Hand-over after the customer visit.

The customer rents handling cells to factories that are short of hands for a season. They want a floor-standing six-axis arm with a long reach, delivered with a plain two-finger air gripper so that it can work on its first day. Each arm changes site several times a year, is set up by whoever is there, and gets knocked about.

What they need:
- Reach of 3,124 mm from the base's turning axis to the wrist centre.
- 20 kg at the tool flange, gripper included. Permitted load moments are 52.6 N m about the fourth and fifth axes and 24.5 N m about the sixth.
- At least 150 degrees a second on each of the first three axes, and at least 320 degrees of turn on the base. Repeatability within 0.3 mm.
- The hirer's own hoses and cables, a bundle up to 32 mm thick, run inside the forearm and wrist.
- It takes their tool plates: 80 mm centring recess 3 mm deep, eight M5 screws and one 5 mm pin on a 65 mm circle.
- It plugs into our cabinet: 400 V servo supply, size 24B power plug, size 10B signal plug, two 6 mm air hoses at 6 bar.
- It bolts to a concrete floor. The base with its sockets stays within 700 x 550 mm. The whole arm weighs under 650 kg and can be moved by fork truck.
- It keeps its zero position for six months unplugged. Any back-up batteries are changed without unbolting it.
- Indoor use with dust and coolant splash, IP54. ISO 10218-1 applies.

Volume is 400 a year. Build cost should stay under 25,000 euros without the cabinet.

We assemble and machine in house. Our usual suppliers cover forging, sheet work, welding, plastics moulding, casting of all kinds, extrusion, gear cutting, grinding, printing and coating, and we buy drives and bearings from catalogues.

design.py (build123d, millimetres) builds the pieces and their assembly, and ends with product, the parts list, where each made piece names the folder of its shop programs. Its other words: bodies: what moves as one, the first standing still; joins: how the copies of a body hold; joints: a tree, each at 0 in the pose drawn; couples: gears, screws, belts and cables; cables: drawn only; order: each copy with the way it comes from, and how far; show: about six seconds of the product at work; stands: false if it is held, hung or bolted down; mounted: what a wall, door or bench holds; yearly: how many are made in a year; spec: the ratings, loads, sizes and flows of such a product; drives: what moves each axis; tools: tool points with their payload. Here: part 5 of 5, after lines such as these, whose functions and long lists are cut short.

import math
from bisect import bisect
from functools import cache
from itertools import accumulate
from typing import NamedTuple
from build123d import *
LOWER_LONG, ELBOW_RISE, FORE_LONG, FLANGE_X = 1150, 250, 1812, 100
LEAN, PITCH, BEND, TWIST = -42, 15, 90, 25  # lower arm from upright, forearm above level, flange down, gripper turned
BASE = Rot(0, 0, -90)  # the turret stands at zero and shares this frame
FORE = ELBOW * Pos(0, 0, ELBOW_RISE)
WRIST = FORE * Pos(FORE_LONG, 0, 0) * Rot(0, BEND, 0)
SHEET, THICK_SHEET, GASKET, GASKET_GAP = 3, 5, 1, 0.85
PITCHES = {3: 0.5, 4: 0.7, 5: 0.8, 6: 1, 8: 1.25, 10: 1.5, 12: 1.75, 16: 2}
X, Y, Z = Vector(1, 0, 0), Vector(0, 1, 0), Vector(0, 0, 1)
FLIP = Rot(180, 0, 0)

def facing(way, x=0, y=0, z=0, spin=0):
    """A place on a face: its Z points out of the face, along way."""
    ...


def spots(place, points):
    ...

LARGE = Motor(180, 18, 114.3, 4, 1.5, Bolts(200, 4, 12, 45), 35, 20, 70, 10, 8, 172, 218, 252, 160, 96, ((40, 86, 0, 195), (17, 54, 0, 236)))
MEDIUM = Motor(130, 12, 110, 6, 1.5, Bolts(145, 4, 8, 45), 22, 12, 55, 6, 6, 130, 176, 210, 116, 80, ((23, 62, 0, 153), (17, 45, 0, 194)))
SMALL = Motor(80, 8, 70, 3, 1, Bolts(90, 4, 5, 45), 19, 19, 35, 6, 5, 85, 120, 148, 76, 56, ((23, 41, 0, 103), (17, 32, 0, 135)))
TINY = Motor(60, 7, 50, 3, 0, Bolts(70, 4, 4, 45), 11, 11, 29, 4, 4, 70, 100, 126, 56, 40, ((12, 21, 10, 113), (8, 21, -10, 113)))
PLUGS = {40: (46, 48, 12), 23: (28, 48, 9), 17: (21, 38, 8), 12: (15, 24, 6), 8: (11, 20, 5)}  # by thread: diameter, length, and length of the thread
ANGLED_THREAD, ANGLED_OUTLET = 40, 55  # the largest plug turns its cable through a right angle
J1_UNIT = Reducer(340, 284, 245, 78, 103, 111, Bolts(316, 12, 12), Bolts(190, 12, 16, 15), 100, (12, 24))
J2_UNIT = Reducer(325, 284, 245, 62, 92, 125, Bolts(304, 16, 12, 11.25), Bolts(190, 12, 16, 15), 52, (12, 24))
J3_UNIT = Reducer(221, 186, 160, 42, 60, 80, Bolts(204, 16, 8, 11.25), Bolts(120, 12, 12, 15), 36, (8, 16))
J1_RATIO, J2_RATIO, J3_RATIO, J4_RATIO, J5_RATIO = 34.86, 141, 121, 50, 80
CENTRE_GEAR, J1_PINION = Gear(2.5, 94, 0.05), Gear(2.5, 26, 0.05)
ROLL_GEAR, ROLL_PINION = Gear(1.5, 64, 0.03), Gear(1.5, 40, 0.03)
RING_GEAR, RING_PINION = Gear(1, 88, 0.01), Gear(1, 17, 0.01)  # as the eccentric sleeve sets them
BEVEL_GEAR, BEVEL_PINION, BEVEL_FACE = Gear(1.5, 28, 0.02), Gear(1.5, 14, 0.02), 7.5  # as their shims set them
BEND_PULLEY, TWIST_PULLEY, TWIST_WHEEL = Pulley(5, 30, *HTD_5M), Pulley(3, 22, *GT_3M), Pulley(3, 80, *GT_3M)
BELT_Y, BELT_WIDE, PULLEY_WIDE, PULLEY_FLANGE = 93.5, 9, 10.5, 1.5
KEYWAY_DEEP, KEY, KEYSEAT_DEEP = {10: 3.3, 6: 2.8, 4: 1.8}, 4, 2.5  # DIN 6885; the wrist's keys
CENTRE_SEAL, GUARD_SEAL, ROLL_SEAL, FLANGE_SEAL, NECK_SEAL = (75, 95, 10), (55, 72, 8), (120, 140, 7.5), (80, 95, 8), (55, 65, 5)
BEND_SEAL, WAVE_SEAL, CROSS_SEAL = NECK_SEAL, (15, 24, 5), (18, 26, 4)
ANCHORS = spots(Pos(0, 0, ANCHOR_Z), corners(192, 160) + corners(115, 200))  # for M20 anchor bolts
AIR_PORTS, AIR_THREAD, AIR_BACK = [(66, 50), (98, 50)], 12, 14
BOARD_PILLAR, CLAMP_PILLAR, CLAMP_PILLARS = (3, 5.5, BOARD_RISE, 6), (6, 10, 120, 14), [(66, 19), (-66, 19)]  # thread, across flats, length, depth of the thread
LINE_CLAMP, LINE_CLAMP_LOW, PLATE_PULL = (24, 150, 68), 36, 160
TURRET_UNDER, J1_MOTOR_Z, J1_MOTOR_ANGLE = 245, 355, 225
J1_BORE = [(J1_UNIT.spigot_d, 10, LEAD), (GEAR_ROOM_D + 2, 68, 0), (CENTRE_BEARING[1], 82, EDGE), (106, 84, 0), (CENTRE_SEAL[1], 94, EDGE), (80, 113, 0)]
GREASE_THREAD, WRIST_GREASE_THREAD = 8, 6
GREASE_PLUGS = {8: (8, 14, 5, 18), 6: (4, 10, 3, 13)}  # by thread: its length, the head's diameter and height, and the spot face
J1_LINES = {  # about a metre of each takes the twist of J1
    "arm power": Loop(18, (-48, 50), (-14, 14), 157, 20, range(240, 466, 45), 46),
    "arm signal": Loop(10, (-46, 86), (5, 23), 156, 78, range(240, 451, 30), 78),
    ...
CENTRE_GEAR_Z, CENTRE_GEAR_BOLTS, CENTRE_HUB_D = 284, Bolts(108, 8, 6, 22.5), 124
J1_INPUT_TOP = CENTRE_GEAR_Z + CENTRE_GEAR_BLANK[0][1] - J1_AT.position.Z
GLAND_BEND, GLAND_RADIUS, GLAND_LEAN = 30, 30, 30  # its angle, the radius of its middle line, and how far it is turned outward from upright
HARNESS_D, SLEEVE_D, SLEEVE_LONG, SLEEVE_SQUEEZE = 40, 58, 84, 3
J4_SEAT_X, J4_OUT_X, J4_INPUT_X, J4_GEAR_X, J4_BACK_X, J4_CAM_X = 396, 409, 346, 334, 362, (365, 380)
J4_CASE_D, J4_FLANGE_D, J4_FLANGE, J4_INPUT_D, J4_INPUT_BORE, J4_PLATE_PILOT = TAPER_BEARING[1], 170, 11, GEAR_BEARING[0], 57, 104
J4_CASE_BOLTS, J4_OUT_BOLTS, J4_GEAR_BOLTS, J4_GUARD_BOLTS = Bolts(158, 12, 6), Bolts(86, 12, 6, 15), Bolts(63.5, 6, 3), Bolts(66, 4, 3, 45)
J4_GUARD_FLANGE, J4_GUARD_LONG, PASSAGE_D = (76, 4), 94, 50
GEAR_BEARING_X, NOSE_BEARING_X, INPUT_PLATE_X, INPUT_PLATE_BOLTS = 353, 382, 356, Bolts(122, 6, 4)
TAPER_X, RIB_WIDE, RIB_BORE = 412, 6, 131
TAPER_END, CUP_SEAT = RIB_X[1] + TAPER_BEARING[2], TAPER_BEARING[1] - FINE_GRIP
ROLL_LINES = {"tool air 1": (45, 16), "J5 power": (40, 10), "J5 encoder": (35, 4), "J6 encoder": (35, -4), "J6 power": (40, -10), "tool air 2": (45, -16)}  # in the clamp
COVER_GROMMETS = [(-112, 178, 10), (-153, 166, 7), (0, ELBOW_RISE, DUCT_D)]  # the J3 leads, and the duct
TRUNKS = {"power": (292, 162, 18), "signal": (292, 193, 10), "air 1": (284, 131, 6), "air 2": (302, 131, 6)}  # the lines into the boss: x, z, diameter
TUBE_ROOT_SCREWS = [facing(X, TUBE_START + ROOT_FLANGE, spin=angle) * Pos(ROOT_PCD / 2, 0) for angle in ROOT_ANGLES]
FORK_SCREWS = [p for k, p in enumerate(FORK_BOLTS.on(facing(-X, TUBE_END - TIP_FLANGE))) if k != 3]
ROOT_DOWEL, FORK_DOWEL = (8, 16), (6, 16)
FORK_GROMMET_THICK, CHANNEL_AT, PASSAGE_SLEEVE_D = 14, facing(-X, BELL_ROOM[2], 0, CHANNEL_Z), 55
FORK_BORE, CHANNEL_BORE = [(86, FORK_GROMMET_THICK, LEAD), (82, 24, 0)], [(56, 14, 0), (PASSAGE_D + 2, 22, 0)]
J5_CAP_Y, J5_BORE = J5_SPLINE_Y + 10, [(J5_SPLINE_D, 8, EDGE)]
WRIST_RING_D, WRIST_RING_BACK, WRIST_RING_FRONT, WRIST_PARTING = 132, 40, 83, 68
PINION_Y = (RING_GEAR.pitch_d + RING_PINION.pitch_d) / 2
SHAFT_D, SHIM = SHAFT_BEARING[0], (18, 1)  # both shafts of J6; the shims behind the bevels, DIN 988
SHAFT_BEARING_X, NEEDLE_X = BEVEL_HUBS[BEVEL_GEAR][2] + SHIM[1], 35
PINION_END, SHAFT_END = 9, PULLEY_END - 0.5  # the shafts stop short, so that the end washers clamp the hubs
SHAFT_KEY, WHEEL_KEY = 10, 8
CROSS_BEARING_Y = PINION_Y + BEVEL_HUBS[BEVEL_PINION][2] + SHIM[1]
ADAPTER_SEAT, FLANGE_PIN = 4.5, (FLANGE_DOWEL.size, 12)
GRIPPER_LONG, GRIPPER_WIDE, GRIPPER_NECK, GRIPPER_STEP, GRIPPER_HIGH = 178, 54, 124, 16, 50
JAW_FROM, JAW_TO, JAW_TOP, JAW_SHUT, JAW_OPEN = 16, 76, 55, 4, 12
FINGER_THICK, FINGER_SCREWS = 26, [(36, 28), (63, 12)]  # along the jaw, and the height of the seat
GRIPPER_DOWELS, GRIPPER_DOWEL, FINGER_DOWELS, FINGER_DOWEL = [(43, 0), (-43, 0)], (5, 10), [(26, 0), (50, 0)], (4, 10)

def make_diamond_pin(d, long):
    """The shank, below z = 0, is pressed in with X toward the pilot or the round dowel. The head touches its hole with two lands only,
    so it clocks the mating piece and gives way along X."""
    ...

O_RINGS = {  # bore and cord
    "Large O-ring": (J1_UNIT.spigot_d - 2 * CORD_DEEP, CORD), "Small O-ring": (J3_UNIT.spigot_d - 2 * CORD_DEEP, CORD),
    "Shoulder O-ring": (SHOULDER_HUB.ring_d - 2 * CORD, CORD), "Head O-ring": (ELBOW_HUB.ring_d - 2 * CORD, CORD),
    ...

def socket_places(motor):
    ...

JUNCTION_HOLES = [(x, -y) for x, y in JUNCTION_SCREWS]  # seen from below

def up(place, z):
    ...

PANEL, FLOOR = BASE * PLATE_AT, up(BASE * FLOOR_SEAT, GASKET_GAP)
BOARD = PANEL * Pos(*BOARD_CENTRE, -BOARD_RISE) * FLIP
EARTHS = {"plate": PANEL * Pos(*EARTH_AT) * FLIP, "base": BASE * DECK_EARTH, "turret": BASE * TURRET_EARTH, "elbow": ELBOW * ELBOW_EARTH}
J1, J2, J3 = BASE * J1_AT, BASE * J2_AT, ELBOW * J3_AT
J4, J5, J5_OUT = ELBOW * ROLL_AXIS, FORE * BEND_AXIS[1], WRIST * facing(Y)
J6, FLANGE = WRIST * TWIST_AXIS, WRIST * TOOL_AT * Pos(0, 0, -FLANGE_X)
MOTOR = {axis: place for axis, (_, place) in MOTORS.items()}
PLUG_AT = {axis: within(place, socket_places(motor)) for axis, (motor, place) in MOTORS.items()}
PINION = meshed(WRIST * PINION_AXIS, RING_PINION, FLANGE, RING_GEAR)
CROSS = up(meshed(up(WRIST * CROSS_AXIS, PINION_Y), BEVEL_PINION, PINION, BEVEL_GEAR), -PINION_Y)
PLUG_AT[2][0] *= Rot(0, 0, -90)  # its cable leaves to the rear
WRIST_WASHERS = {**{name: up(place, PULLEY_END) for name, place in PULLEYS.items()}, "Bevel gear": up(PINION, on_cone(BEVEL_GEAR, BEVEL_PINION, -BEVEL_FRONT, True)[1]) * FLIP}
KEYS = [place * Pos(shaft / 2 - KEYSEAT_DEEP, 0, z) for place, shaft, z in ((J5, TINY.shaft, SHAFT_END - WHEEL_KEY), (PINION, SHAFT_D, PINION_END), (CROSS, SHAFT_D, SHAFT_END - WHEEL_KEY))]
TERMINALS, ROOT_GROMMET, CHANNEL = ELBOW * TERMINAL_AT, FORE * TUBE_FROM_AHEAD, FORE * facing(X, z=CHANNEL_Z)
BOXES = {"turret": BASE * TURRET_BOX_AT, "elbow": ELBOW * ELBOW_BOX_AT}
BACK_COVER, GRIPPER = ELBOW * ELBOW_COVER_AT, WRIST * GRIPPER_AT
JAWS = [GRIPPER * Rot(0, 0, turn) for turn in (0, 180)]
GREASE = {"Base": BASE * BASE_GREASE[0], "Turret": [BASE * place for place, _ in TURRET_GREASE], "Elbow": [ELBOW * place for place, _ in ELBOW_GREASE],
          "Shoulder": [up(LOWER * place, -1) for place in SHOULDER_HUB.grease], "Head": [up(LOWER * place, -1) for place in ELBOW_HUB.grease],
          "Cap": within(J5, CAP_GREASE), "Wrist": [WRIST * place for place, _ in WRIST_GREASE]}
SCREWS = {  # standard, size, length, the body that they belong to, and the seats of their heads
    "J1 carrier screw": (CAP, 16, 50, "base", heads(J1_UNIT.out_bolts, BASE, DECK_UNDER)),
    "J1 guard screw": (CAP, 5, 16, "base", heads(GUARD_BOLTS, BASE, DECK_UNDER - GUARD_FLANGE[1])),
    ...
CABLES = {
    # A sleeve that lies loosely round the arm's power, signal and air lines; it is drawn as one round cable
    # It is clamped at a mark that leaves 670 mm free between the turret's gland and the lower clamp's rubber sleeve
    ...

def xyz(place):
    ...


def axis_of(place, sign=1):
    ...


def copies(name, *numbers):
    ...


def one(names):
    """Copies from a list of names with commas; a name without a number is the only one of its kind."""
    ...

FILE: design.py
def threads(places, size, depth, pitch=None, male=False):
    return [{"male": male, "d": size, "pitch": pitch or PITCHES[size], "from": xyz(place), "to": xyz(up(place, -depth))} for place in places]


def made(material, finish, *names):
    return {name: {"folder": name.lower().replace(" ", "_"), "material": material, "finish": finish} for name in names}


def bought(what, finish, material, grams, tapped_holes=()):
    return {"bought": what, "finish": finish, "material": material, "grams": grams} | ({"threads": tapped_holes} if tapped_holes else {})


def plug_pitch(thread):
    return 1.5 if thread == ANGLED_THREAD else 1


def motor_pieces(name, motor, power, brake, grams):
    what = f"AC servo motor 400 V {power}, {motor.square} flange, with shaft seal, thermal protector, absolute encoder and spring brake 24 V {brake} N m"
    sockets = lambda start, end: [thread for (size, _, _, below), place in zip(motor.sockets, socket_places(motor)) if start < below < end
                                  for thread in threads([up(place, PLUGS[size][2] - 1)], size, PLUGS[size][2] - 1, plug_pitch(size), male=True)]
    holes = [[], threads([Pos(0, 0, motor.tip)], motor.end_screw, 2.5 * motor.end_screw), sockets(motor.stator, motor.brake), sockets(motor.brake, motor.encoder)]
    return {f"{name} {part}": bought(what, "steel" if part == "rotor" else BLACK, "steel", mass, tapped_holes)
            for part, mass, tapped_holes in zip(("stator", "rotor", "brake", "encoder"), grams, holes)}


def reducer_pieces(name, unit, what, grams, finish="blackened steel"):
    out = threads(unit.out_bolts.on(Location() * FLIP), unit.out_bolts.size, 2 * unit.out_bolts.size)
    return {f"{name} case": bought(what, finish, "steel", grams[0]), f"{name} carrier": bought(what, "steel", "steel", grams[1], out)}


def bearing_pieces(name, what, grams, inner=0.42):
    return {f"{name} {ring}": bought(what, "steel", "steel", round(grams * share)) for ring, share in (("inner", inner), ("outer", 1 - inner))}


def rubber_piece(what, grams):
    return bought(what, "black rubber", "rubber EPDM", grams)


def plug_piece(thread, what, grams):
    return bought(what, "black plastic", "zinc", grams, threads([Location() * FLIP], thread, PLUGS[thread][2], plug_pitch(thread)))


def grease_plug_piece(size, grams):
    return bought(f"screw plug M{size} with bonded seal", "zinc steel", "steel", grams, threads([Location()], size, GREASE_PLUGS[size][0], male=True))


def pulley_piece(pulley, profile, bore, grams, more=""):
    return bought(f"toothed pulley {pulley.teeth}-{profile}-{BELT_WIDE}, hard anodised, with two flanges{more}, bore {bore} H7 and keyway", "aluminium", "aluminium", grams)


def pillar_piece(pillar, finish, material, grams):
    size, _, long, deep = pillar
    return bought(f"hexagon pillar M{size} x {long}", finish, material, grams, threads([Location()], size, THICK_SHEET, male=True) + threads([Pos(0, 0, long)], size, deep))


def diamond_pin_piece(d, long):
    return bought(f"diamond locating pin {d} x {long}, hardened and ground, with press-in shank", "steel", "steel", round(make_diamond_pin(d, long).volume * 0.00785, 1))


def seal_piece(sizes, grams):
    return bought("NBR lip seal {} x {} x {}".format(*sizes), "black rubber", RUBBER, grams)


BLUE, BLACK, IRON, CAST_ALLOY, ALLOY = "#1f62b8 paint", "black paint", "ductile iron", "aluminium A356", "aluminium 6061-T6"
MILD, GEAR_STEEL, SHAFT_STEEL, RUBBER = "mild steel S235", "case-hardening steel 16MnCr5", "alloy steel 42CrMo4", "rubber NBR"
J1_REDUCER = f"hollow cycloidal reducer, size 200C, {J1_RATIO} to 1, 1960 N m"
J2_REDUCER = f"cycloidal reducer, size 320E, {J2_RATIO} to 1, 3136 N m"
J3_REDUCER = f"cycloidal reducer, size 125N, {J3_RATIO} to 1, 1225 N m"
J4_REDUCER = f"strain wave reducer gear set without bearings, size 40, {J4_RATIO} to 1, its wave generator made to order with a {J4_INPUT_BORE} mm bore"
J5_REDUCER = f"strain wave reducer gear set without bearings, cup type, high torque, size 25, {J5_RATIO} to 1, 82 N m rated and 178 peak, with input shaft"
GRIPPER_UNIT = "parallel gripper: double-acting pneumatic cylinder with rack and pinion, 2 x 16 mm stroke, 250 N at 6 bar"

PIN_PAIRS = {"Root": ROOT_DOWEL, "Fork": FORK_DOWEL, "Gripper": GRIPPER_DOWEL, "Finger": FINGER_DOWEL}
PAINTED_OVER = ("Hub cover screw", "Tube cover screw", "Hatch screw", "Left cover screw", "Right cover screw")

PIECES = {
    **made(IRON, BLUE, "Base", "Turret", "Lower arm"),
    **made(CAST_ALLOY, BLUE, "Elbow housing", "Forearm tube", "Wrist fork", "Left cover", "Right cover", "Wrist body"),
    **made(MILD, BLUE, "Connector plate", "Floor cover", "Shoulder cover", "Head cover"),
    **made("aluminium 5052-H32", BLUE, "Elbow cover", "Tube cover", "Hatch cover"),
    **made("structural steel S355", BLACK, "Turret bracket", "Elbow bracket"),
    **made(MILD, BLACK, "Lower bracket", "Upper bracket"),
    **made("aluminium 5052-H32", BLACK, "Side cover"),
    **made(MILD, "zinc steel", "Motor plate", "Saddle"),
    **made(RUBBER, "black rubber", "Plate gasket", "Floor gasket", "Elbow gasket", "Side gasket", "Left gasket", "Right gasket", "Tube gasket", "Hatch gasket"),
    **made(GEAR_STEEL, "steel", "Centre gear", "J1 pinion", "Roll gear", "Roll pinion", "Pinion shaft", "Ring gear"),
    **made(SHAFT_STEEL, "steel", "Trunnion", "J1 guard tube", "J4 guard tube", "Bend hub", "Seal sleeve"),
    **made(SHAFT_STEEL, "blackened steel", "Roll shaft"),
    **made("steel C45", BLUE, "Roll housing", "Bend ring"),
    **made("steel C45", "steel", "J1 end washer", "J4 end washer", "Wrist end washer", "Pinion spacer", "Eccentric sleeve", "Cone spacer", "Input plate"),
    **made(SHAFT_STEEL, "brass", "Tool flange"),
    **made(ALLOY, "aluminium", "Input cap", "Passage sleeve", "Duct tube"),
    **made(ALLOY, BLUE, "Bearing retainer", "Bend barrel"),
    **made("PA12", "black plastic", "Duct foot"),
    **made(ALLOY, "brass", "Adapter"),
    **made(ALLOY, "white paint", "Finger"),
    **made("FR4", "green plastic", "Battery board"),
    **motor_pieces("Large", LARGE, "4 kW 25.5 N m, to 4500 rpm", 55, (13600, 5400, 3400, 600)),
    **motor_pieces("Medium", MEDIUM, "1.8 kW 11.5 N m, to 4000 rpm", 24.5, (6400, 2300, 1900, 400)),
    **motor_pieces("Small", SMALL, "600 W 1.91 N m, to 6000 rpm", 2.5, (1600, 600, 550, 150)),
    **motor_pieces("Wrist", TINY, "400 W 1.27 N m, to 6000 rpm", 1.5, (950, 300, 350, 100)),
    **reducer_pieces("J1", J1_UNIT, J1_REDUCER, (20500, 32000), BLUE),
    **reducer_pieces("J2", J2_UNIT, J2_REDUCER, (15500, 28000)),
    **reducer_pieces("J3", J3_UNIT, J3_REDUCER, (4700, 8900)),
    "J1 input": bought(J1_REDUCER, "steel", "steel", 3100, threads(CENTRE_GEAR_BOLTS.on(Pos(0, 0, J1_INPUT_TOP)), 6, 13)),
    "J2 input gear": bought(J2_REDUCER, "steel", "steel", 600),
    "J3 input gear": bought(J3_REDUCER, "steel", "steel", 250),
    "J4 case": bought(J4_REDUCER, "blackened steel", "steel", 2300, threads(INPUT_PLATE_BOLTS.on(Pos(0, 0, J4_BACK_X) * FLIP), 4, 9)),
    "J4 output": bought(J4_REDUCER, "steel", "steel", 1000, threads(J4_OUT_BOLTS.on(Pos(0, 0, J4_OUT_X)), 6, 12) + threads(J4_GUARD_BOLTS.on(Pos(0, 0, J4_OUT_X - J4_GUARD_FLANGE[1])), 3, 7)),
    "J4 wave generator": bought(J4_REDUCER, "steel", "steel", 800, threads(J4_GEAR_BOLTS.on(Pos(0, 0, J4_INPUT_X) * FLIP), 3, 10)),
    "J5 case": bought(J5_REDUCER, "steel", "steel", 190),
    "J5 output": bought(J5_REDUCER, "steel", "steel", 50),
    "J5 wave generator": bought(J5_REDUCER, "steel", "steel", 230, threads([Pos(0, 0, SHAFT_END)], 4, 10)),
    **bearing_pieces("Centre bearing", "ball bearing 6818, 90 x 115 x 13", 280),
    **bearing_pieces("Gear bearing", "ball bearing 6814, 70 x 90 x 10", 134),
    **bearing_pieces("Nose bearing", "ball bearing 6813, 65 x 85 x 10", 125),
    **bearing_pieces("Bend bearing", "sealed crossed-roller bearing 50 x 66 x 8", 84),
    **bearing_pieces("Taper bearing", "tapered roller bearing 32920, 100 x 140 x 25, cup 20 wide", 1150, inner=0.74),
    **bearing_pieces("Journal bearing", "sealed ball bearing 6811-2RS, 55 x 72 x 9", 83),
    **bearing_pieces("Flange bearing", "crossed-roller bearing 70 x 100 x 13", 350),
    **bearing_pieces("Wave bearing", "ball bearing 6902, 15 x 28 x 7", 16),
    **bearing_pieces("Pilot bearing", "ball bearing 6800, 10 x 19 x 5", 5),
    **bearing_pieces("Shaft bearing", "ball bearing 6001, 12 x 28 x 8", 22),
    **bearing_pieces("Needle bearing", "needle roller bearing NA4901, 12 x 24 x 13", 26),
    **bearing_pieces("Cross bearing", "angular contact ball bearing 7001 A, 12 x 28 x 8, of a pair matched back to back", 21),
    **{f"{name} seal": seal_piece(sizes, grams) for name, sizes, grams in (
        ("Centre", CENTRE_SEAL, 40), ("Guard", GUARD_SEAL, 22), ("Roll", ROLL_SEAL, 45), ("Bend", BEND_SEAL, 8), ("Wave", WAVE_SEAL, 3), ("Cross", CROSS_SEAL, 2), ("Neck", NECK_SEAL, 8),
        ("Flange", FLANGE_SEAL, 25))},
    "Sealing cap": bought("NBR sealing cap 45 x 7", "black rubber", RUBBER, 10),
    **{name: {"bought": f"ORING {bore:g}x{cord:g}"} for name, (bore, cord) in O_RINGS.items()},
    "Bevel pinion": bought(f"hardened and lapped bevel pinion with keyed shank, module {BEVEL_PINION.module}, {BEVEL_PINION.teeth} teeth", "steel", "steel", 40,
                           threads([Pos(0, 0, SHAFT_END - PINION_Y)], 4, 10)),
    "Bevel gear": bought(f"hardened and lapped bevel gear with keyway, module {BEVEL_GEAR.module}, {BEVEL_GEAR.teeth} teeth", "steel", "steel", 60),
    "Bevel shim": bought(f"shim ring DIN 988, {SHAFT_D} x {SHIM[0]}, chosen by thickness", "steel", "steel", 1),
    "Shaft key": bought(f"parallel key DIN 6885 B, {KEY} x {KEY} x {SHAFT_KEY}", "steel", "steel", 1.3),
    "Wheel key": bought(f"parallel key DIN 6885 B, {KEY} x {KEY} x {WHEEL_KEY}", "steel", "steel", 1),
    "Bend pulley": pulley_piece(BEND_PULLEY, "5M", TINY.shaft, 60),
    "Bend wheel": pulley_piece(BEND_PULLEY, "5M", TINY.shaft, 45, ", dished"),
    "Twist pulley": pulley_piece(TWIST_PULLEY, "3MGT", TINY.shaft, 10),
    "Twist wheel": pulley_piece(TWIST_WHEEL, "3MGT", SHAFT_D, 90),
    "Tube washer": {"bought": "ISO7089 M8"}, "Fork washer": {"bought": "ISO7089 M8"},
    # Each located joint has one round fit, a pilot or a dowel, and one diamond pin, whose shank is ground to m6 as a dowel is
    "Carrier dowel": diamond_pin_piece(*J1_UNIT.dowel), "Head dowel": diamond_pin_piece(*J3_UNIT.dowel), "Flange dowel": diamond_pin_piece(*FLANGE_PIN),
    **{f"{name} dowel": {"bought": "ISO2338 {}x{}".format(*sizes)} for name, sizes in PIN_PAIRS.items()},
    **{f"{name} diamond pin": diamond_pin_piece(*sizes) for name, sizes in PIN_PAIRS.items()},
    "Bend belt": bought("toothed belt HTD 980-5M-9", "black rubber", "rubber CR", 35),
    "Twist belt": bought("toothed belt 753-3MGT-9", "black rubber", "rubber CR", 17),
    **{f"{name} grease plug": grease_plug_piece(GREASE_THREAD, 8) for name in ("Base", "Turret", "Hub", "Elbow")},
    "Wrist grease plug": grease_plug_piece(WRIST_GREASE_THREAD, 3),
    "Anchor bolt": bought("floor anchor M20 with socket head", "blackened steel", "steel", 150),
    "Power socket": bought("bulkhead socket with flange gasket, size 24B, keyed, 70 A 690 V motor contacts, brake contacts and earth", "grey paint", "aluminium", 420),
    "Signal socket": bought("bulkhead socket with flange gasket, size 10B, keyed, 42 contacts 10 A", "grey paint", "aluminium", 230),
    "Air union": bought("push-in bulkhead union 6 mm, M12 x 1", "nickel", "brass", 22, threads([Location()], AIR_THREAD, AIR_BACK, 1, male=True)),
    "Earth lug": bought("ring terminal M5, 4 mm2", "tin", "copper", 2),
    "Pillar": pillar_piece(BOARD_PILLAR, "brass", "brass", 2),
    "Clamp pillar": pillar_piece(CLAMP_PILLAR, "zinc steel", "steel", 80),
    "Battery": bought("lithium backup pack 3.6 V 2.6 Ah, not rechargeable, with lead and plug", "black plastic", "ABS", 30),
    "Junction box": bought(f"harness junction box with {GLAND_BEND} degree conduit gland, cable glands and brass inserts, IP67, 690 V 40 A", "black plastic", "PA6-GF30", 260, threads(spots(FLIP, JUNCTION_HOLES), 5, 10)),
    "Elbow box": bought("harness junction box with conduit gland, keyed sockets, two air unions and brass inserts, IP67, 690 V 40 A", "black plastic", "PA6-GF30", 260,
                        threads(spots(FLIP, JUNCTION_HOLES), 5, 10)),
    "Terminal block": bought("distribution block with moulded-in, plugged trunk leads, and keyed sockets for four servo axes and two air lines, 690 V 25 A", "grey plastic", "PA6", 220),
    "Large plug": plug_piece(40, "keyed angled plug M40, 630 V 75 A, for motor and brake", 380),
    "Medium plug": plug_piece(23, "keyed round plug M23, 630 V 30 A, for motor and brake", 90),
    "Small plug": plug_piece(17, "keyed round plug M17 for the encoder", 40),
    "Wrist plug": plug_piece(12, "keyed round power plug M12, M-coded, 630 V 8 A, for motor and brake", 18),
    "Wrist encoder plug": plug_piece(8, "keyed round plug M8 for the encoder, 30 V", 6),
    "Line clamp": bought(f"split cable clamp block for {len(J1_LINES)} lines, with rubber inserts and steel sleeves", "black plastic", "PA6", 260),
    "Lead clamp": bought(f"split cable entry frame with strain relief for {len(ROLL_LINES)} lines, with rubber inserts and gasket, IP65", "black plastic", "PA6", 35),
    "Rubber sleeve": rubber_piece(f"slit rubber sleeve for {HARNESS_D} mm conduit", 150),
    "J1 grommet": rubber_piece(f"slit rubber grommet for {len(J1_LINES)} lines, for a bore of {J1_BORE[-1][0]} mm", 70),
    "Root grommet": rubber_piece(f"slit rubber grommet for 4 leads and a {PASSAGE_SLEEVE_D} mm sleeve, for a bore of {FORK_BORE[0][0]} mm", 55),
    "Power grommet": rubber_piece(f"rubber grommet {COVER_GROMMETS[0][2]} mm", 2),
    "Signal grommet": rubber_piece(f"rubber grommet {COVER_GROMMETS[1][2]} mm", 1),
    "Tool line grommet": rubber_piece(f"rubber grommet {COVER_GROMMETS[2][2]} mm", 10),
    "Tool way bung": rubber_piece(f"rubber bung for a bore of {PASSAGE_D} mm", 22),
    **{f"{size} push-in grommet": rubber_piece(f"slit push-in rubber grommet {TRUNKS[line][2]} mm", grams)
       for size, line, grams in (("Large", "power", 3), ("Medium", "signal", 2), ("Small", "air 1", 1))},
    "Gripper body": bought(GRIPPER_UNIT, "#8a8652 paint", "aluminium", 1300),
    "Gripper jaw": bought(GRIPPER_UNIT, "steel", "steel", 290, threads([Pos(x, 0, JAW_TOP) for x, _ in FINGER_SCREWS], 6, 15)),
    "Gripper pinion": bought(GRIPPER_UNIT, "steel", "steel", 12),
    **{name: {"bought": f"{standard} M{size}x{long}"} | ({"finish": BLUE} if name in PAINTED_OVER else {}) for name, (standard, size, long, *_) in SCREWS.items()},
}

ANCHOR_BOLTS = copies("Anchor bolt", *range(1, len(ANCHORS) + 1))
PUSH_IN_GROMMETS = "Large push-in grommet, Medium push-in grommet, Small push-in grommet-1, Small push-in grommet-2"
TUBE_WASHERS, FORK_WASHERS = (", ".join(copies(name, *range(1, len(seats) + 1))) for name, seats in (("Tube washer", TUBE_ROOT_SCREWS), ("Fork washer", FORK_SCREWS)))
BODIES = {body: one(names) + [copy for name, row in SCREWS.items() if row[3] == body for copy in copies(name)] for body, names in {
    "base": ", ".join(["Base, J1 carrier, Carrier dowel-1, J1 guard tube, J1 guard O-ring, Drain O-ring, Base grease plug, Line clamp, Clamp pillar-1, Clamp pillar-2, Earth lug-1, Earth lug-2", *ANCHOR_BOLTS]),
    "turret": "Turret, J1 case, Large O-ring-1, Large O-ring-2, Centre bearing outer, Centre seal, Large stator-1, Large stator-2, Large brake-1, Large brake-2, "
              "Large encoder-1, Large encoder-2, Large plug-1, Large plug-2, Small plug-1, Small plug-2, J2 case, Turret grease plug-1, Turret grease plug-2, "
              "Turret grease plug-3, Turret grease plug-4, Turret bracket, Junction box-1, J1 grommet, Large motor O-ring-1, Large motor O-ring-2, Earth lug-3",
    "J1 input": "J1 input, Centre gear, Centre bearing inner",
    "J1 rotor": "Large rotor-1, J1 pinion, J1 end washer",
    "J2 rotor": "Large rotor-2, J2 input gear",
    "lower arm": "Lower arm, J2 carrier, J3 carrier, Carrier dowel-2, Head dowel, Shoulder cover, Head cover, Hub grease plug-1, Hub grease plug-2, Hub grease plug-3, Hub grease plug-4, "
                 "Lower bracket, Upper bracket, Rubber sleeve-1, Rubber sleeve-2, Saddle-1, Saddle-2, Shoulder O-ring, Head O-ring",
    "elbow": "Elbow housing, J3 case, Small O-ring, Medium stator, Medium brake, Medium encoder, Small stator, Small brake, Small encoder, Medium plug-1, Medium plug-2, "
             "Small plug-3, Small plug-4, J4 case, Input plate, Gear bearing outer, Guard seal, Roll housing, Taper bearing outer-1, Taper bearing outer-2, Roll seal, Elbow grease plug-1, "
             "Elbow grease plug-2, Elbow grease plug-3, Elbow gasket, Elbow cover, Side gasket, Side cover, Terminal block, Power grommet, Signal grommet, Tool line grommet, Elbow bracket, "
             "Elbow box, Duct foot, Duct tube, Lead clamp, Tool way bung, Medium motor O-ring, Small motor O-ring, J4 case O-ring-1, J4 case O-ring-2, Earth lug-4, " + PUSH_IN_GROMMETS,
    "J3 rotor": "Medium rotor, J3 input gear",
    "J4 input": "J4 wave generator, Roll gear, Gear bearing inner, Nose bearing inner",
    "J4 rotor": "Small rotor, Roll pinion, J4 end washer",
    "forearm": "Forearm tube, Roll shaft, Taper bearing inner-1, Taper bearing inner-2, J4 output, J4 guard tube, J4 guard O-ring, Nose bearing outer, Cone spacer, Root dowel, Root diamond pin, "
               "Tube gasket, Tube cover, Hatch gasket-1, Hatch gasket-2, Hatch cover-1, Hatch cover-2, Fork dowel, Fork diamond pin, Wrist fork, Root grommet, Passage sleeve, "
               "Left gasket, Right gasket, Left cover, Right cover, Wrist stator-1, Wrist stator-2, Wrist brake-1, Wrist brake-2, Wrist encoder-1, Wrist encoder-2, "
               "Wrist plug-1, Wrist plug-2, Wrist encoder plug-1, Wrist encoder plug-2, Motor plate-1, Motor plate-2, Bend belt, Twist belt, J5 case, Input cap, "
               f"Wrist grease plug-1, Wrist grease plug-2, Bend barrel, Bend ring, Bend bearing outer, Bend seal, Wave seal, Wave bearing outer, Journal bearing outer, {TUBE_WASHERS}, {FORK_WASHERS}",
    "J5 input": "J5 wave generator, Wave bearing inner, Pilot bearing inner, Wheel key-1, Bend wheel, Wrist end washer-2",
    "J5 rotor": "Wrist rotor-1, Bend pulley-1, Wrist end washer-1",
    "wrist": "Wrist body, J5 output, Bend hub, Bend bearing inner, Pilot bearing outer, Trunnion, Cross seal, Journal bearing inner, Cross bearing outer-1, Cross bearing outer-2, Eccentric sleeve, Shaft bearing outer, "
             "Needle bearing outer, Sealing cap, Neck seal, Flange bearing outer, Bearing retainer, Retainer O-ring, Flange seal, Wrist grease plug-3, Wrist grease plug-4",
    "J6 pinion": "Pinion shaft, Shaft bearing inner, Needle bearing inner, Pinion spacer, Bevel shim-1, Shaft key, Bevel gear, Wrist end washer-5",
    "J6 input": "Bevel pinion, Bevel shim-2, Cross bearing inner-1, Cross bearing inner-2, Seal sleeve, Sleeve O-ring, Wheel key-2, Twist wheel, Wrist end washer-4",
    "J6 rotor": "Wrist rotor-2, Twist pulley, Wrist end washer-3",
    "flange": "Tool flange, Ring gear, Flange bearing inner, Adapter, Flange dowel, Gripper dowel, Gripper diamond pin, Gripper body",
    "front jaw": "Gripper jaw-1, Finger-1, Finger dowel-1, Finger diamond pin-1",
    "rear jaw": "Gripper jaw-2, Finger-2, Finger dowel-2, Finger diamond pin-2",
    "gripper pinion": "Gripper pinion",
}.items()}

# One ring of each bearing is pressed, on the bench; the other slides on, so that no fit is driven through the balls. Tapered bearings come apart, and both their rings are pressed
PRESSED = ["Centre bearing inner, Centre gear", "Gear bearing inner, J4 wave generator", "Nose bearing inner, J4 wave generator",
           *(f"Taper bearing {ring}-{k}, {piece}" for ring, piece in (("inner", "Roll shaft"), ("outer", "Roll housing")) for k in (1, 2)),
           "Wave bearing inner, J5 wave generator", "Pilot bearing inner, J5 wave generator", "Bend bearing outer, Bend ring",
           "Journal bearing inner, Trunnion", "Cross bearing outer-1, Trunnion", "Cross bearing outer-2, Trunnion",
           "Shaft bearing outer, Eccentric sleeve", "Needle bearing outer, Eccentric sleeve", "Flange bearing inner, Tool flange",
           "Centre seal, Turret", "Roll seal, Roll housing", "Sealing cap, Wrist body", "Neck seal, Wrist body", "Flange seal, Bearing retainer",
           "Guard seal, Elbow housing", "Tool way bung, Duct tube", "Bend seal, Bend barrel", "Wave seal, Input cap", "Cross seal, Trunnion",
           "Carrier dowel-1, Base", "Carrier dowel-2, Lower arm", "Head dowel, Lower arm", "Flange dowel, Adapter",
           *(f"{pair} {pin}, {piece}" for pair, piece in (("Root", "Roll shaft"), ("Fork", "Wrist fork"), ("Gripper", "Adapter")) for pin in ("dowel", "diamond pin")),
           *(f"Finger {pin}-{k}, Finger-{k}" for k in (1, 2) for pin in ("dowel", "diamond pin")),
           "J1 grommet, Turret", "Root grommet, Wrist fork", "Passage sleeve, Wrist fork", *(f"{grommet}, Elbow bracket" for grommet in PUSH_IN_GROMMETS.split(", "))]


def hinge(name, on, moves, place, low=None, high=None):
    return {"name": name, "type": "hinge", "on": on, "moves": moves, "at": xyz(place), "axis": axis_of(place)} | ({"range": [low, high]} if high else {})


def spindle(name, on, place):
    return hinge(name, on, name, place)


def couple(follows, drive, ratio, between, **more):
    return {"follows": follows, "drive": drive, "between": one(between)} | ({"ratio": ratio} if ratio else {}) | more


def drive(joint, by, rated, peak, speed, **more):
    return {"joint": joint, "by": one(by), "rated": rated, "peak": peak, "speed": speed} | more


ELBOW_ANGLE = LEAN + PITCH  # from square to the lower arm
JOINTS = [
    hinge("J1", "base", "turret", up(BASE, TURRET_UNDER), -180, 180),
    hinge("J2", "turret", "lower arm", J2 * FLIP, -90 - LEAN, 135 - LEAN),
    hinge("J3", "lower arm", "elbow", J3, -80 - ELBOW_ANGLE, 206 - ELBOW_ANGLE),
    hinge("J4", "elbow", "forearm", up(J4, (TAPER_X + TAPER_END) / 2), -200, 200),
    hinge("J5", "forearm", "wrist", J5, -150 - BEND, 150 - BEND),
    hinge("J6", "wrist", "flange", up(J6, WRIST_RING_FRONT), -455 - TWIST, 455 - TWIST),
    spindle("J1 input", "turret", up(BASE, CENTRE_GEAR_Z)), spindle("J1 rotor", "turret", MOTOR[1]), spindle("J2 rotor", "turret", MOTOR[2]),
    spindle("J3 rotor", "elbow", MOTOR[3]), spindle("J4 input", "elbow", up(J4, J4_INPUT_X)), spindle("J4 rotor", "elbow", MOTOR[4]),
    spindle("J5 input", "forearm", up(J5, J5_CAP_Y)), spindle("J5 rotor", "forearm", MOTOR[5]), spindle("J6 rotor", "forearm", MOTOR[6]),
    spindle("J6 pinion", "wrist", up(PINION, NEEDLE_X)), spindle("J6 input", "wrist", up(CROSS, CROSS_BEARING_Y)),
    spindle("gripper pinion", "flange", up(GRIPPER, GRIPPER_STEP)),
    *[{"name": name, "type": "slide", "on": "flange", "moves": name, "at": xyz(place * Pos(JAW_FROM, 0, GRIPPER_HIGH)), "axis": axis_of(place * facing(X)), "range": [-JAW_SHUT, JAW_OPEN]}
      for name, place in zip(("front jaw", "rear jaw"), JAWS)],
]
RACK_PITCH = math.radians(6)  # mm a degree of the gripper's pinion
COUPLES = [
    couple("J1 input", "J1", -J1_RATIO, "J1 input, J1 carrier", unit=True),
    couple("J1 rotor", "J1 input", CENTRE_GEAR.teeth / J1_PINION.teeth, "J1 pinion, Centre gear"),
    couple("J2 rotor", "J2", J2_RATIO, "J2 input gear, J2 carrier", unit=True),
    couple("J3 rotor", "J3", J3_RATIO, "J3 input gear, J3 carrier", unit=True),
    couple("J4 input", "J4", -J4_RATIO, "J4 wave generator, J4 output", unit=True),
    couple("J4 rotor", "J4 input", -ROLL_GEAR.teeth / ROLL_PINION.teeth, "Roll pinion, Roll gear"),
    couple("J5 input", "J5", -J5_RATIO, "J5 wave generator, J5 output", unit=True),
    couple("J5 rotor", "J5 input", None, "Bend pulley, Bend wheel", belt="Bend belt-1"),
    couple("J6 pinion", "J6", -RING_GEAR.teeth / RING_PINION.teeth, "Pinion shaft, Ring gear"),
    couple("J6 input", "J6 pinion", -BEVEL_GEAR.teeth / BEVEL_PINION.teeth, "Bevel pinion, Bevel gear"),
    # The twist belt passes the J5 axis, so its motor also turns with J5; a couple has one driver
    couple("J6 rotor", "J6 input", None, "Twist pulley, Twist wheel", belt="Twist belt-1"),
    couple("gripper pinion", "front jaw", -1 / RACK_PITCH, "Gripper pinion, Gripper jaw-1", unit=True),
    couple("rear jaw", "gripper pinion", -RACK_PITCH, "Gripper jaw-2, Gripper pinion", unit=True),
]
DRIVES = [  # each is the lesser of what the motor gives through its gearing and of what that gearing bears
    drive("J1", "Large stator-1, Large rotor-1", 1960, 4900, 180, brake=True),
    drive("J2", "Large stator-2, Large rotor-2", 2870, 7800, 180, brake=True),
    drive("J3", "Medium stator, Medium rotor", 1110, 2780, 180, brake=True),
    drive("J4", "Small stator, Small rotor", 107, 280, 400, brake=True),
    drive("J5", "Wrist stator-1, Wrist rotor-1", 66, 170, 430, brake=True),
    drive("J6", "Wrist stator-2, Wrist rotor-2", 32, 64, 630, brake=True, **{"with": "J5"}),
    drive("front jaw", "Gripper body, Gripper jaw-1", 250, 250, 80),
]


def put(names, place=None, travel=100, sign=1, **more):
    """A step of the order: the copies come in against the place's Z."""
    return {"put": [name.removesuffix("-1") if name[0] == "@" else name for name in one(names)]} | ({"from": axis_of(place, sign), "travel": travel} if place else {}) | more


def screw_in(name, travel=None):
    _, size, long, _, seats = SCREWS[name]
    return {"put": copies(name), "from": axis_of(seats[0]), "travel": travel or long + 2 * size}


def group(name, *steps):
    return {"group": name, "steps": list(steps)}


def motor(name, k=1):
    return ", ".join(f"{name} {part}-{k}" for part in ("stator", "rotor", "brake", "encoder"))


def bearing(name, k=1):
    return f"{name} inner-{k}, {name} outer-{k}"


def moves(frame, *ways):
    """A way out of several straight moves, given in a link's frame."""
    return [xyz((frame * Pos(*way)).position - frame.position) for way in ways]


def clamp_hub(name, place):
    """The end washer and screw of a pulley or of the bevel gear."""
    return put(f"Wrist end washer-{list(WRIST_WASHERS).index(name) + 1}", place, 20), screw_in(f"{name} end screw")

def wrist_motor(k, pulley):
    axis = 4 + k
    return [
        group(f"J{axis} motor", put(motor("Wrist", k)), put(f"Motor plate-{k}", MOTOR[axis], 40), screw_in(f"J{axis} motor screw", 140),
              put(pulley, MOTOR[axis], 40), *clamp_hub(f"J{axis} motor", MOTOR[axis])),
        put(f"@J{axis} motor", MOTOR[axis], 180), screw_in(f"J{axis} plate screw", 40),
        put(f"Wrist plug-{k}, Wrist encoder plug-{k}", path=moves(MOTOR[axis], (8, 0, 0), (0, 0, -80))),
    ]


ORDER = [
    put("Base"), put("Carrier dowel-1", J1, 80), put("Earth lug-2", EARTHS["base"], 20), screw_in("Base earth screw"),
    put("Drain O-ring", J1, 80), put("Base grease plug", GREASE["Base"], 30),
    group("J1 reducer", put("J1 case, J1 carrier, J1 input"), put("Large O-ring-1", J1, 60), put("Centre gear", J1, 60), screw_in("Centre gear screw", 70),
          put(bearing("Centre bearing"), J1, 30)),
    group("turret", put("Turret"), put("J1 grommet", J1, 130, -1), put("Centre seal", J1, 120, -1), put("@J1 reducer", J1, 120, -1), screw_in("J1 case screw", 130)),
    put("@turret", J1, 120), screw_in("J1 carrier screw", 55),
    group("J1 guard", put("J1 guard tube"), put("J1 guard O-ring", J1, 200)),
    put("@J1 guard", J1, 380, -1), screw_in("J1 guard screw"),
    group("J1 motor", put(motor("Large")), put("Large motor O-ring-1", MOTOR[1], 80),
          put("J1 pinion", MOTOR[1], 60), put("J1 end washer", MOTOR[1], 20), screw_in("J1 pinion screw")),
    put("@J1 motor", MOTOR[1], 480, -1), screw_in("J1 motor screw", 420),
    group("J2 reducer", put("J2 case, J2 carrier"), put("Large O-ring-2", J2, 50)),
    put("@J2 reducer", J2, 260, -1), screw_in("J2 case screw", 200),
    group("J2 motor", put(motor("Large", 2)), put("Large motor O-ring-2", MOTOR[2], 80), put("J2 input gear", MOTOR[2], 80), screw_in("J2 input screw")),
    put("@J2 motor", MOTOR[2], 360, -1), screw_in("J2 motor screw", 300),
    *[put(f"Turret grease plug-{k}", place, 40) for k, place in enumerate(GREASE["Turret"], 1)],
    *[put(f"Large plug-{k}, Small plug-{k}", PLUG_AT[k][0], 40) for k in (1, 2)],
    put("Turret bracket", BASE, 60), screw_in("Turret bracket screw"), put("Junction box-1", BASE, 60), screw_in("Turret box screw"),
    put("Earth lug-3", EARTHS["turret"], 20), screw_in("Turret earth screw"),
    group("lower arm", put("Lower arm"), put("Carrier dowel-2, Head dowel", J2, 70), put("Shoulder O-ring, Head O-ring", J2, 70)),
    put("@lower arm", J2, 160, -1), screw_in("J2 carrier screw", 100),
    group("J3 reducer", put("J3 case, J3 carrier"), put("Small O-ring", J3, 40)),
    group("J3 motor", put(motor("Medium")), put("Medium motor O-ring", MOTOR[3], 70), put("J3 input gear", MOTOR[3], 70), screw_in("J3 input screw")),
    group("J4 input", put("J4 wave generator"), put(bearing("Nose bearing"), J4, 20), put(bearing("Gear bearing"), J4, 30, -1)),
    group("J4 reducer", put("J4 case, J4 output"), put("@J4 input", J4, 60, -1), put("Input plate", J4, 30, -1), screw_in("Input plate screw"),
          put("J4 case O-ring-1", J4, 110, -1), put("J4 case O-ring-2", J4, 20), put("Roll gear", J4, 30, -1), screw_in("Roll gear screw")),
    group("J4 guard", put("J4 guard tube"), put("J4 guard O-ring", J4, 170, -1)),
    group("J4 motor", put(motor("Small")), put("Small motor O-ring", MOTOR[4], 40),
          put("Roll pinion", MOTOR[4], 40), put("J4 end washer", MOTOR[4], 20), screw_in("J4 pinion screw"), put("Medium plug-2, Small plug-4", PLUG_AT[4][0], 20)),
    # Under the press, a sleeve through the rib backs the front cone, and the shaft's flange backs the rear one; no force of this reaches the reducer
    group("roll unit", put("Roll housing"), put(bearing("Taper bearing", 2), J4, 50), put("Roll seal", J4, 20), put("Roll shaft", J4, 90), put("Cone spacer", J4, 50, -1),
          put(bearing("Taper bearing"), J4, 40, -1), put("Root dowel, Root diamond pin", J4, 20)),
    group("duct", put("Duct foot"), put("Duct tube", J4, 20, -1)),
    group("elbow cover", put("Elbow cover"), put("Power grommet, Signal grommet, Tool line grommet", BACK_COVER, 20, -1)),
    group("elbow bracket", put("Elbow bracket"), put("Elbow box", BOXES["elbow"], 80), screw_in("Elbow box screw"),
          put("Earth lug-4", EARTHS["elbow"], 20), screw_in("Elbow earth screw")),
    group("elbow", put("Elbow housing"), put("@J3 reducer", J3, 120, -1), screw_in("J3 case screw", 90), put("@J3 motor", MOTOR[3], 360, -1), screw_in("J3 motor screw", 280),
          put("Medium plug-1, Small plug-3", PLUG_AT[3][0], 12), put("Guard seal", J4, 120), put("@J4 reducer", J4, 120), put("@J4 guard", J4, 140), screw_in("J4 guard screw"),
          put("@roll unit", J4, 40), screw_in("J4 case screw", 120), screw_in("Roll shaft screw", 100),
          put("@J4 motor", MOTOR[4], 280, -1), screw_in("J4 motor screw", 220), put("@duct", J4, 220, -1), put("Lead clamp", J4, 180, -1), screw_in("Duct screw", 220),
          put("Terminal block", TERMINALS, 100, -1), screw_in("Terminal screw"),  # its trunk lines go ahead of it, plugs first, and out through the boss
          put("Side gasket", J3, 30, -1), put("Side cover", J3, 30, -1), screw_in("Side cover screw"),
          *[put(f"Elbow grease plug-{k}", place, 30) for k, place in enumerate(GREASE["Elbow"], 1)]),
    put("@elbow", J3, 160), screw_in("J3 carrier screw", 90),
    put("Hub grease plug-1, Hub grease plug-2, Hub grease plug-3, Hub grease plug-4", J2, 60, -1),
    put("Shoulder cover, Head cover", J2, 30, -1), screw_in("Hub cover screw"),
    put("Lower bracket, Upper bracket", J2, 30, -1), screw_in("Arm bracket screw"),
    put("Rubber sleeve-1, Rubber sleeve-2", J2, 60, -1), put("Saddle-1, Saddle-2", J2, 80, -1), screw_in("Saddle screw", 80),
    put("@elbow bracket", J3, 160, -1), screw_in("Elbow bracket screw", 190), put(PUSH_IN_GROMMETS, J3, 20, -1),
    put("Forearm tube", J4, 40),
    *[put(f"Tube {part}-{2 * k + 1}, Tube {part}-{2 * k + 2}", path=moves(J4 * Rot(0, 0, 90 * k), (0, 0, 50), (400, 0, 0))) for k in range(4) for part in ("washer", "screw")],
    group("pinion shaft", put("Eccentric sleeve"), put(bearing("Needle bearing"), PINION, 20), put("Pinion spacer", PINION, 30, -1), put(bearing("Shaft bearing"), PINION, 30, -1),
          put("Pinion shaft", PINION, 50), put("Bevel shim-1", PINION, 30, -1), put("Shaft key", KEYS[1] * facing(X), 30)),
    group("trunnion", put("Trunnion"), put(bearing("Journal bearing"), CROSS, 30, -1), put(bearing("Cross bearing", 2), CROSS, 40, -1), put(bearing("Cross bearing"), CROSS, 30, -1),
          put("Bevel shim-2", CROSS, 20, -1), put("Bevel pinion", CROSS, 50, -1), put("Sleeve O-ring", CROSS, 20), put("Seal sleeve", CROSS, 20), put("Cross seal", CROSS, 20)),
    group("flange", put("Tool flange"), put(bearing("Flange bearing"), J6, 30, -1), put("Ring gear", J6, 30, -1), screw_in("Ring gear screw", 30)),
    group("retainer", put("Bearing retainer"), put("Flange seal", J6, 20), put("Retainer O-ring", J6, 10, -1)),
    group("wrist", put("Wrist body"), put("@pinion shaft", PINION, 120, -1), put("Neck seal", J6, 50), put("@flange", J6, 50), put("@retainer", J6, 40), screw_in("Retainer screw", 40),
          screw_in("Eccentric set screw"), put("Bevel gear", PINION, 80, -1), put("Wrist end washer-5", PINION, 70, -1), screw_in("Bevel gear end screw", 70), put("Sealing cap", PINION, 30, -1),
          put("Wrist grease plug-3, Wrist grease plug-4", WRIST, 20)),
    group("J5 input", put("J5 wave generator"), put(bearing("Pilot bearing"), J5, 20, -1), put(bearing("Wave bearing"), J5, 30)),
    group("input cap", put("Input cap"), put("@J5 input", J5, 50, -1), put("Wave seal", J5, 20), put("Wrist grease plug-1, Wrist grease plug-2", J5, 30),
          put("Wheel key-1", KEYS[0] * facing(X), 20), put("Bend wheel", J5, 30), *clamp_hub("J5 input", J5)),
    group("J5 bearing", put("Bend ring"), put(bearing("Bend bearing"), J5, 20), put("Bend hub", J5, 20), put("Bend barrel", J5, 30), put("Bend seal", J5, 40)),
    group("fork", put("Wrist fork"), put("Fork dowel, Fork diamond pin", J4, 30, -1), put("Passage sleeve", J4, 100, -1), put("Root grommet", J4, 30, -1),
          put("@wrist", FORE * facing(-Z), 160), put("@trunnion", CROSS, 70), screw_in("Trunnion screw", 40),
          put("@J5 bearing", J5, 70), put("J5 case, J5 output", J5, 60), screw_in("J5 output screw", 80), put("@input cap", J5, 70), screw_in("J5 case screw", 70), screw_in("Input cap screw", 30),
          put("Wheel key-2", path=moves(KEYS[2], (3, 0, 0), (0, 0, 30))), put("Twist wheel", CROSS, 30), *clamp_hub("J6 input", CROSS),
          *wrist_motor(1, "Bend pulley-1"), *wrist_motor(2, "Twist pulley"), put("Bend belt", J5, 30), put("Twist belt", CROSS, 30),
          put("Left gasket", J5, 30), put("Left cover", J5, 30), screw_in("Left cover screw", 30),
          put("Right gasket", CROSS, 30), put("Right cover", CROSS, 30), screw_in("Right cover screw", 30)),
    put("@fork", J4, 40), put(FORK_WASHERS, J4, 50, -1), screw_in("Fork screw"),
    put("Tube gasket", J5, 30), put("Tube cover", J5, 30), screw_in("Tube cover screw"),
    put("Hatch gasket-1, Hatch gasket-2", J5, 30, -1), put("Hatch cover-1, Hatch cover-2", J5, 30, -1), screw_in("Hatch screw"),
    put("Elbow gasket", BACK_COVER, 60, -1), put("@elbow cover", BACK_COVER, 100, -1), screw_in("Elbow cover screw"),  # once all lines are plugged in
    put("Tool way bung", J4, 40, -1),
    group("adapter", put("Adapter"), put("Flange dowel", J6, 20, -1), put("Gripper dowel, Gripper diamond pin", J6, 20)),
    put("@adapter", J6, 30), screw_in("Adapter screw"),
    put("Gripper body, Gripper pinion, Gripper jaw-1, Gripper jaw-2", J6, 30), screw_in("Gripper screw", 80),
    *[group(f"finger {k}", put(f"Finger-{k}"), put(f"Finger dowel-{k}, Finger diamond pin-{k}", J6, 20, -1)) for k in (1, 2)],
    put("@finger 1", J6, 30), put("@finger 2", J6, 30), *[screw_in(f"{jaw} {part} screw", 150) for jaw in ("Front", "Rear") for part in ("finger", "heel")],
    group("connector plate", put("Connector plate"), put("Power socket, Signal socket", PANEL, 40), screw_in("Socket screw", 40), put("Air union-1, Air union-2", PANEL, 30),
          put("Earth lug-1", BOARD, 20), screw_in("Plate earth screw"), put("Pillar-1, Pillar-2, Pillar-3, Pillar-4", BOARD, 20), put("Battery board", BOARD, 20), screw_in("Board screw"),
          put("Battery-1, Battery-2", BOARD, 30), screw_in("Battery screw", 30), put("Clamp pillar-1, Clamp pillar-2", BOARD, 20), put("Line clamp", BOARD, 30), screw_in("Line clamp screw")),
    put("Plate gasket", PANEL, 30), put("@connector plate", PANEL, PLATE_PULL), screw_in("Plate screw"),
    put("Floor gasket", FLOOR, 20), put("Floor cover", FLOOR, 20), screw_in("Floor cover screw"),
    *[put(bolt, path=moves(BASE, (0, 0, 30), (0, math.copysign(300, place.position.Y), 0))) for bolt, place in zip(ANCHOR_BOLTS, ANCHORS)],  # on site
]

product = {
    "name": "Six-axis long-reach arm, 20 kg",
    "yearly": 400,
    "pieces": PIECES,
    "bodies": BODIES,
    # The flat joints of tube, fork, trunnion and the J5 stack, and the spigots of the duct and the passage sleeve, get liquid gasket, which no join names
    "joins": [[*one(pair), "press"] for pair in PRESSED] + [[f"Rubber sleeve-{k}", f"Saddle-{k}", "clamp"] for k in (1, 2)] + [["Duct tube-1", "Duct foot-1", "glue"]],
    "joints": JOINTS,  # the ranges are the controller's; the cast lugs are no stops
    "couples": COUPLES,
    "drives": DRIVES,
    "tools": [{"on": "Tool flange-1", "at": xyz(up(FLANGE, FLANGE_X)), "payload_kg": 20}],
    # Rails, all from the cabinet through the two sockets on the base. The cabinet has the mains breaker and each inverter's current limit;
    # its stop button opens the inverters' contactor and drops the brakes:
    #   400 V three-phase, one inverter an axis: J1 and J2 20 A (54 A for 3 s) in 4 mm2, J3 7 A (18 A), J4 2.2 A (5.5 A), J5 1.3 A (3.4 A), J6 1 A (1.9 A)
    #   24 V, 3.5 A, one output a brake, in the cable of its motor
    #   5 V, 1.2 A for the six encoders and their serial inputs
    #   3.6 V, 0.3 mA from either pack, through the battery board's fuses, to the encoders' battery inputs; a sense line from each pack tells the cabinet when it runs low
    #   6 bar air, two hoses from the cabinet's valve to the gripper
    # J1 and J2 have cables of their own. J3 to J6 share "arm power" and "arm signal" to the turret's box, the harness to the elbow's box,
    # and "elbow power" and "elbow signal" to the terminal block, where their own leads start.
    # Earth: a core in every power cable goes to its motor's case; plate, base, turret and elbow each have a wire to a screw of their own.
    "cables": list(CABLES.values()),
    "order": ORDER,
    "show": [
        {"move": {"J1": -35, "J2": 70, "J3": 20, "J5": -40, "J6": -25, "front jaw": JAW_OPEN}, "seconds": 1.5},
        {"move": {"front jaw": -JAW_SHUT}, "seconds": 0.5},
        {"move": {"J1": 20, "J2": 40, "J3": 35, "J4": 90, "J5": -20, "J6": 90}, "seconds": 1.2},
        {"move": {"J1": 80, "J2": 75, "J3": 25, "J4": 0, "J5": -40, "J6": 180}, "seconds": 1.3},
        {"move": {"front jaw": JAW_OPEN}, "seconds": 0.5},
        {"move": {"J1": 0, "J2": 0, "J3": 0, "J5": 0, "J6": 0, "front jaw": 0}, "seconds": 1.5},
    ],
    "spec": {"grams": 563000,
             "loads": [{"joint": joint, "newton_metres": allowed} for joint, allowed in (("J4", 52.6), ("J5", 52.6), ("J6", 24.5))]},
    "stands": False,
    "mounted": ["Base-1", *ANCHOR_BOLTS],
}
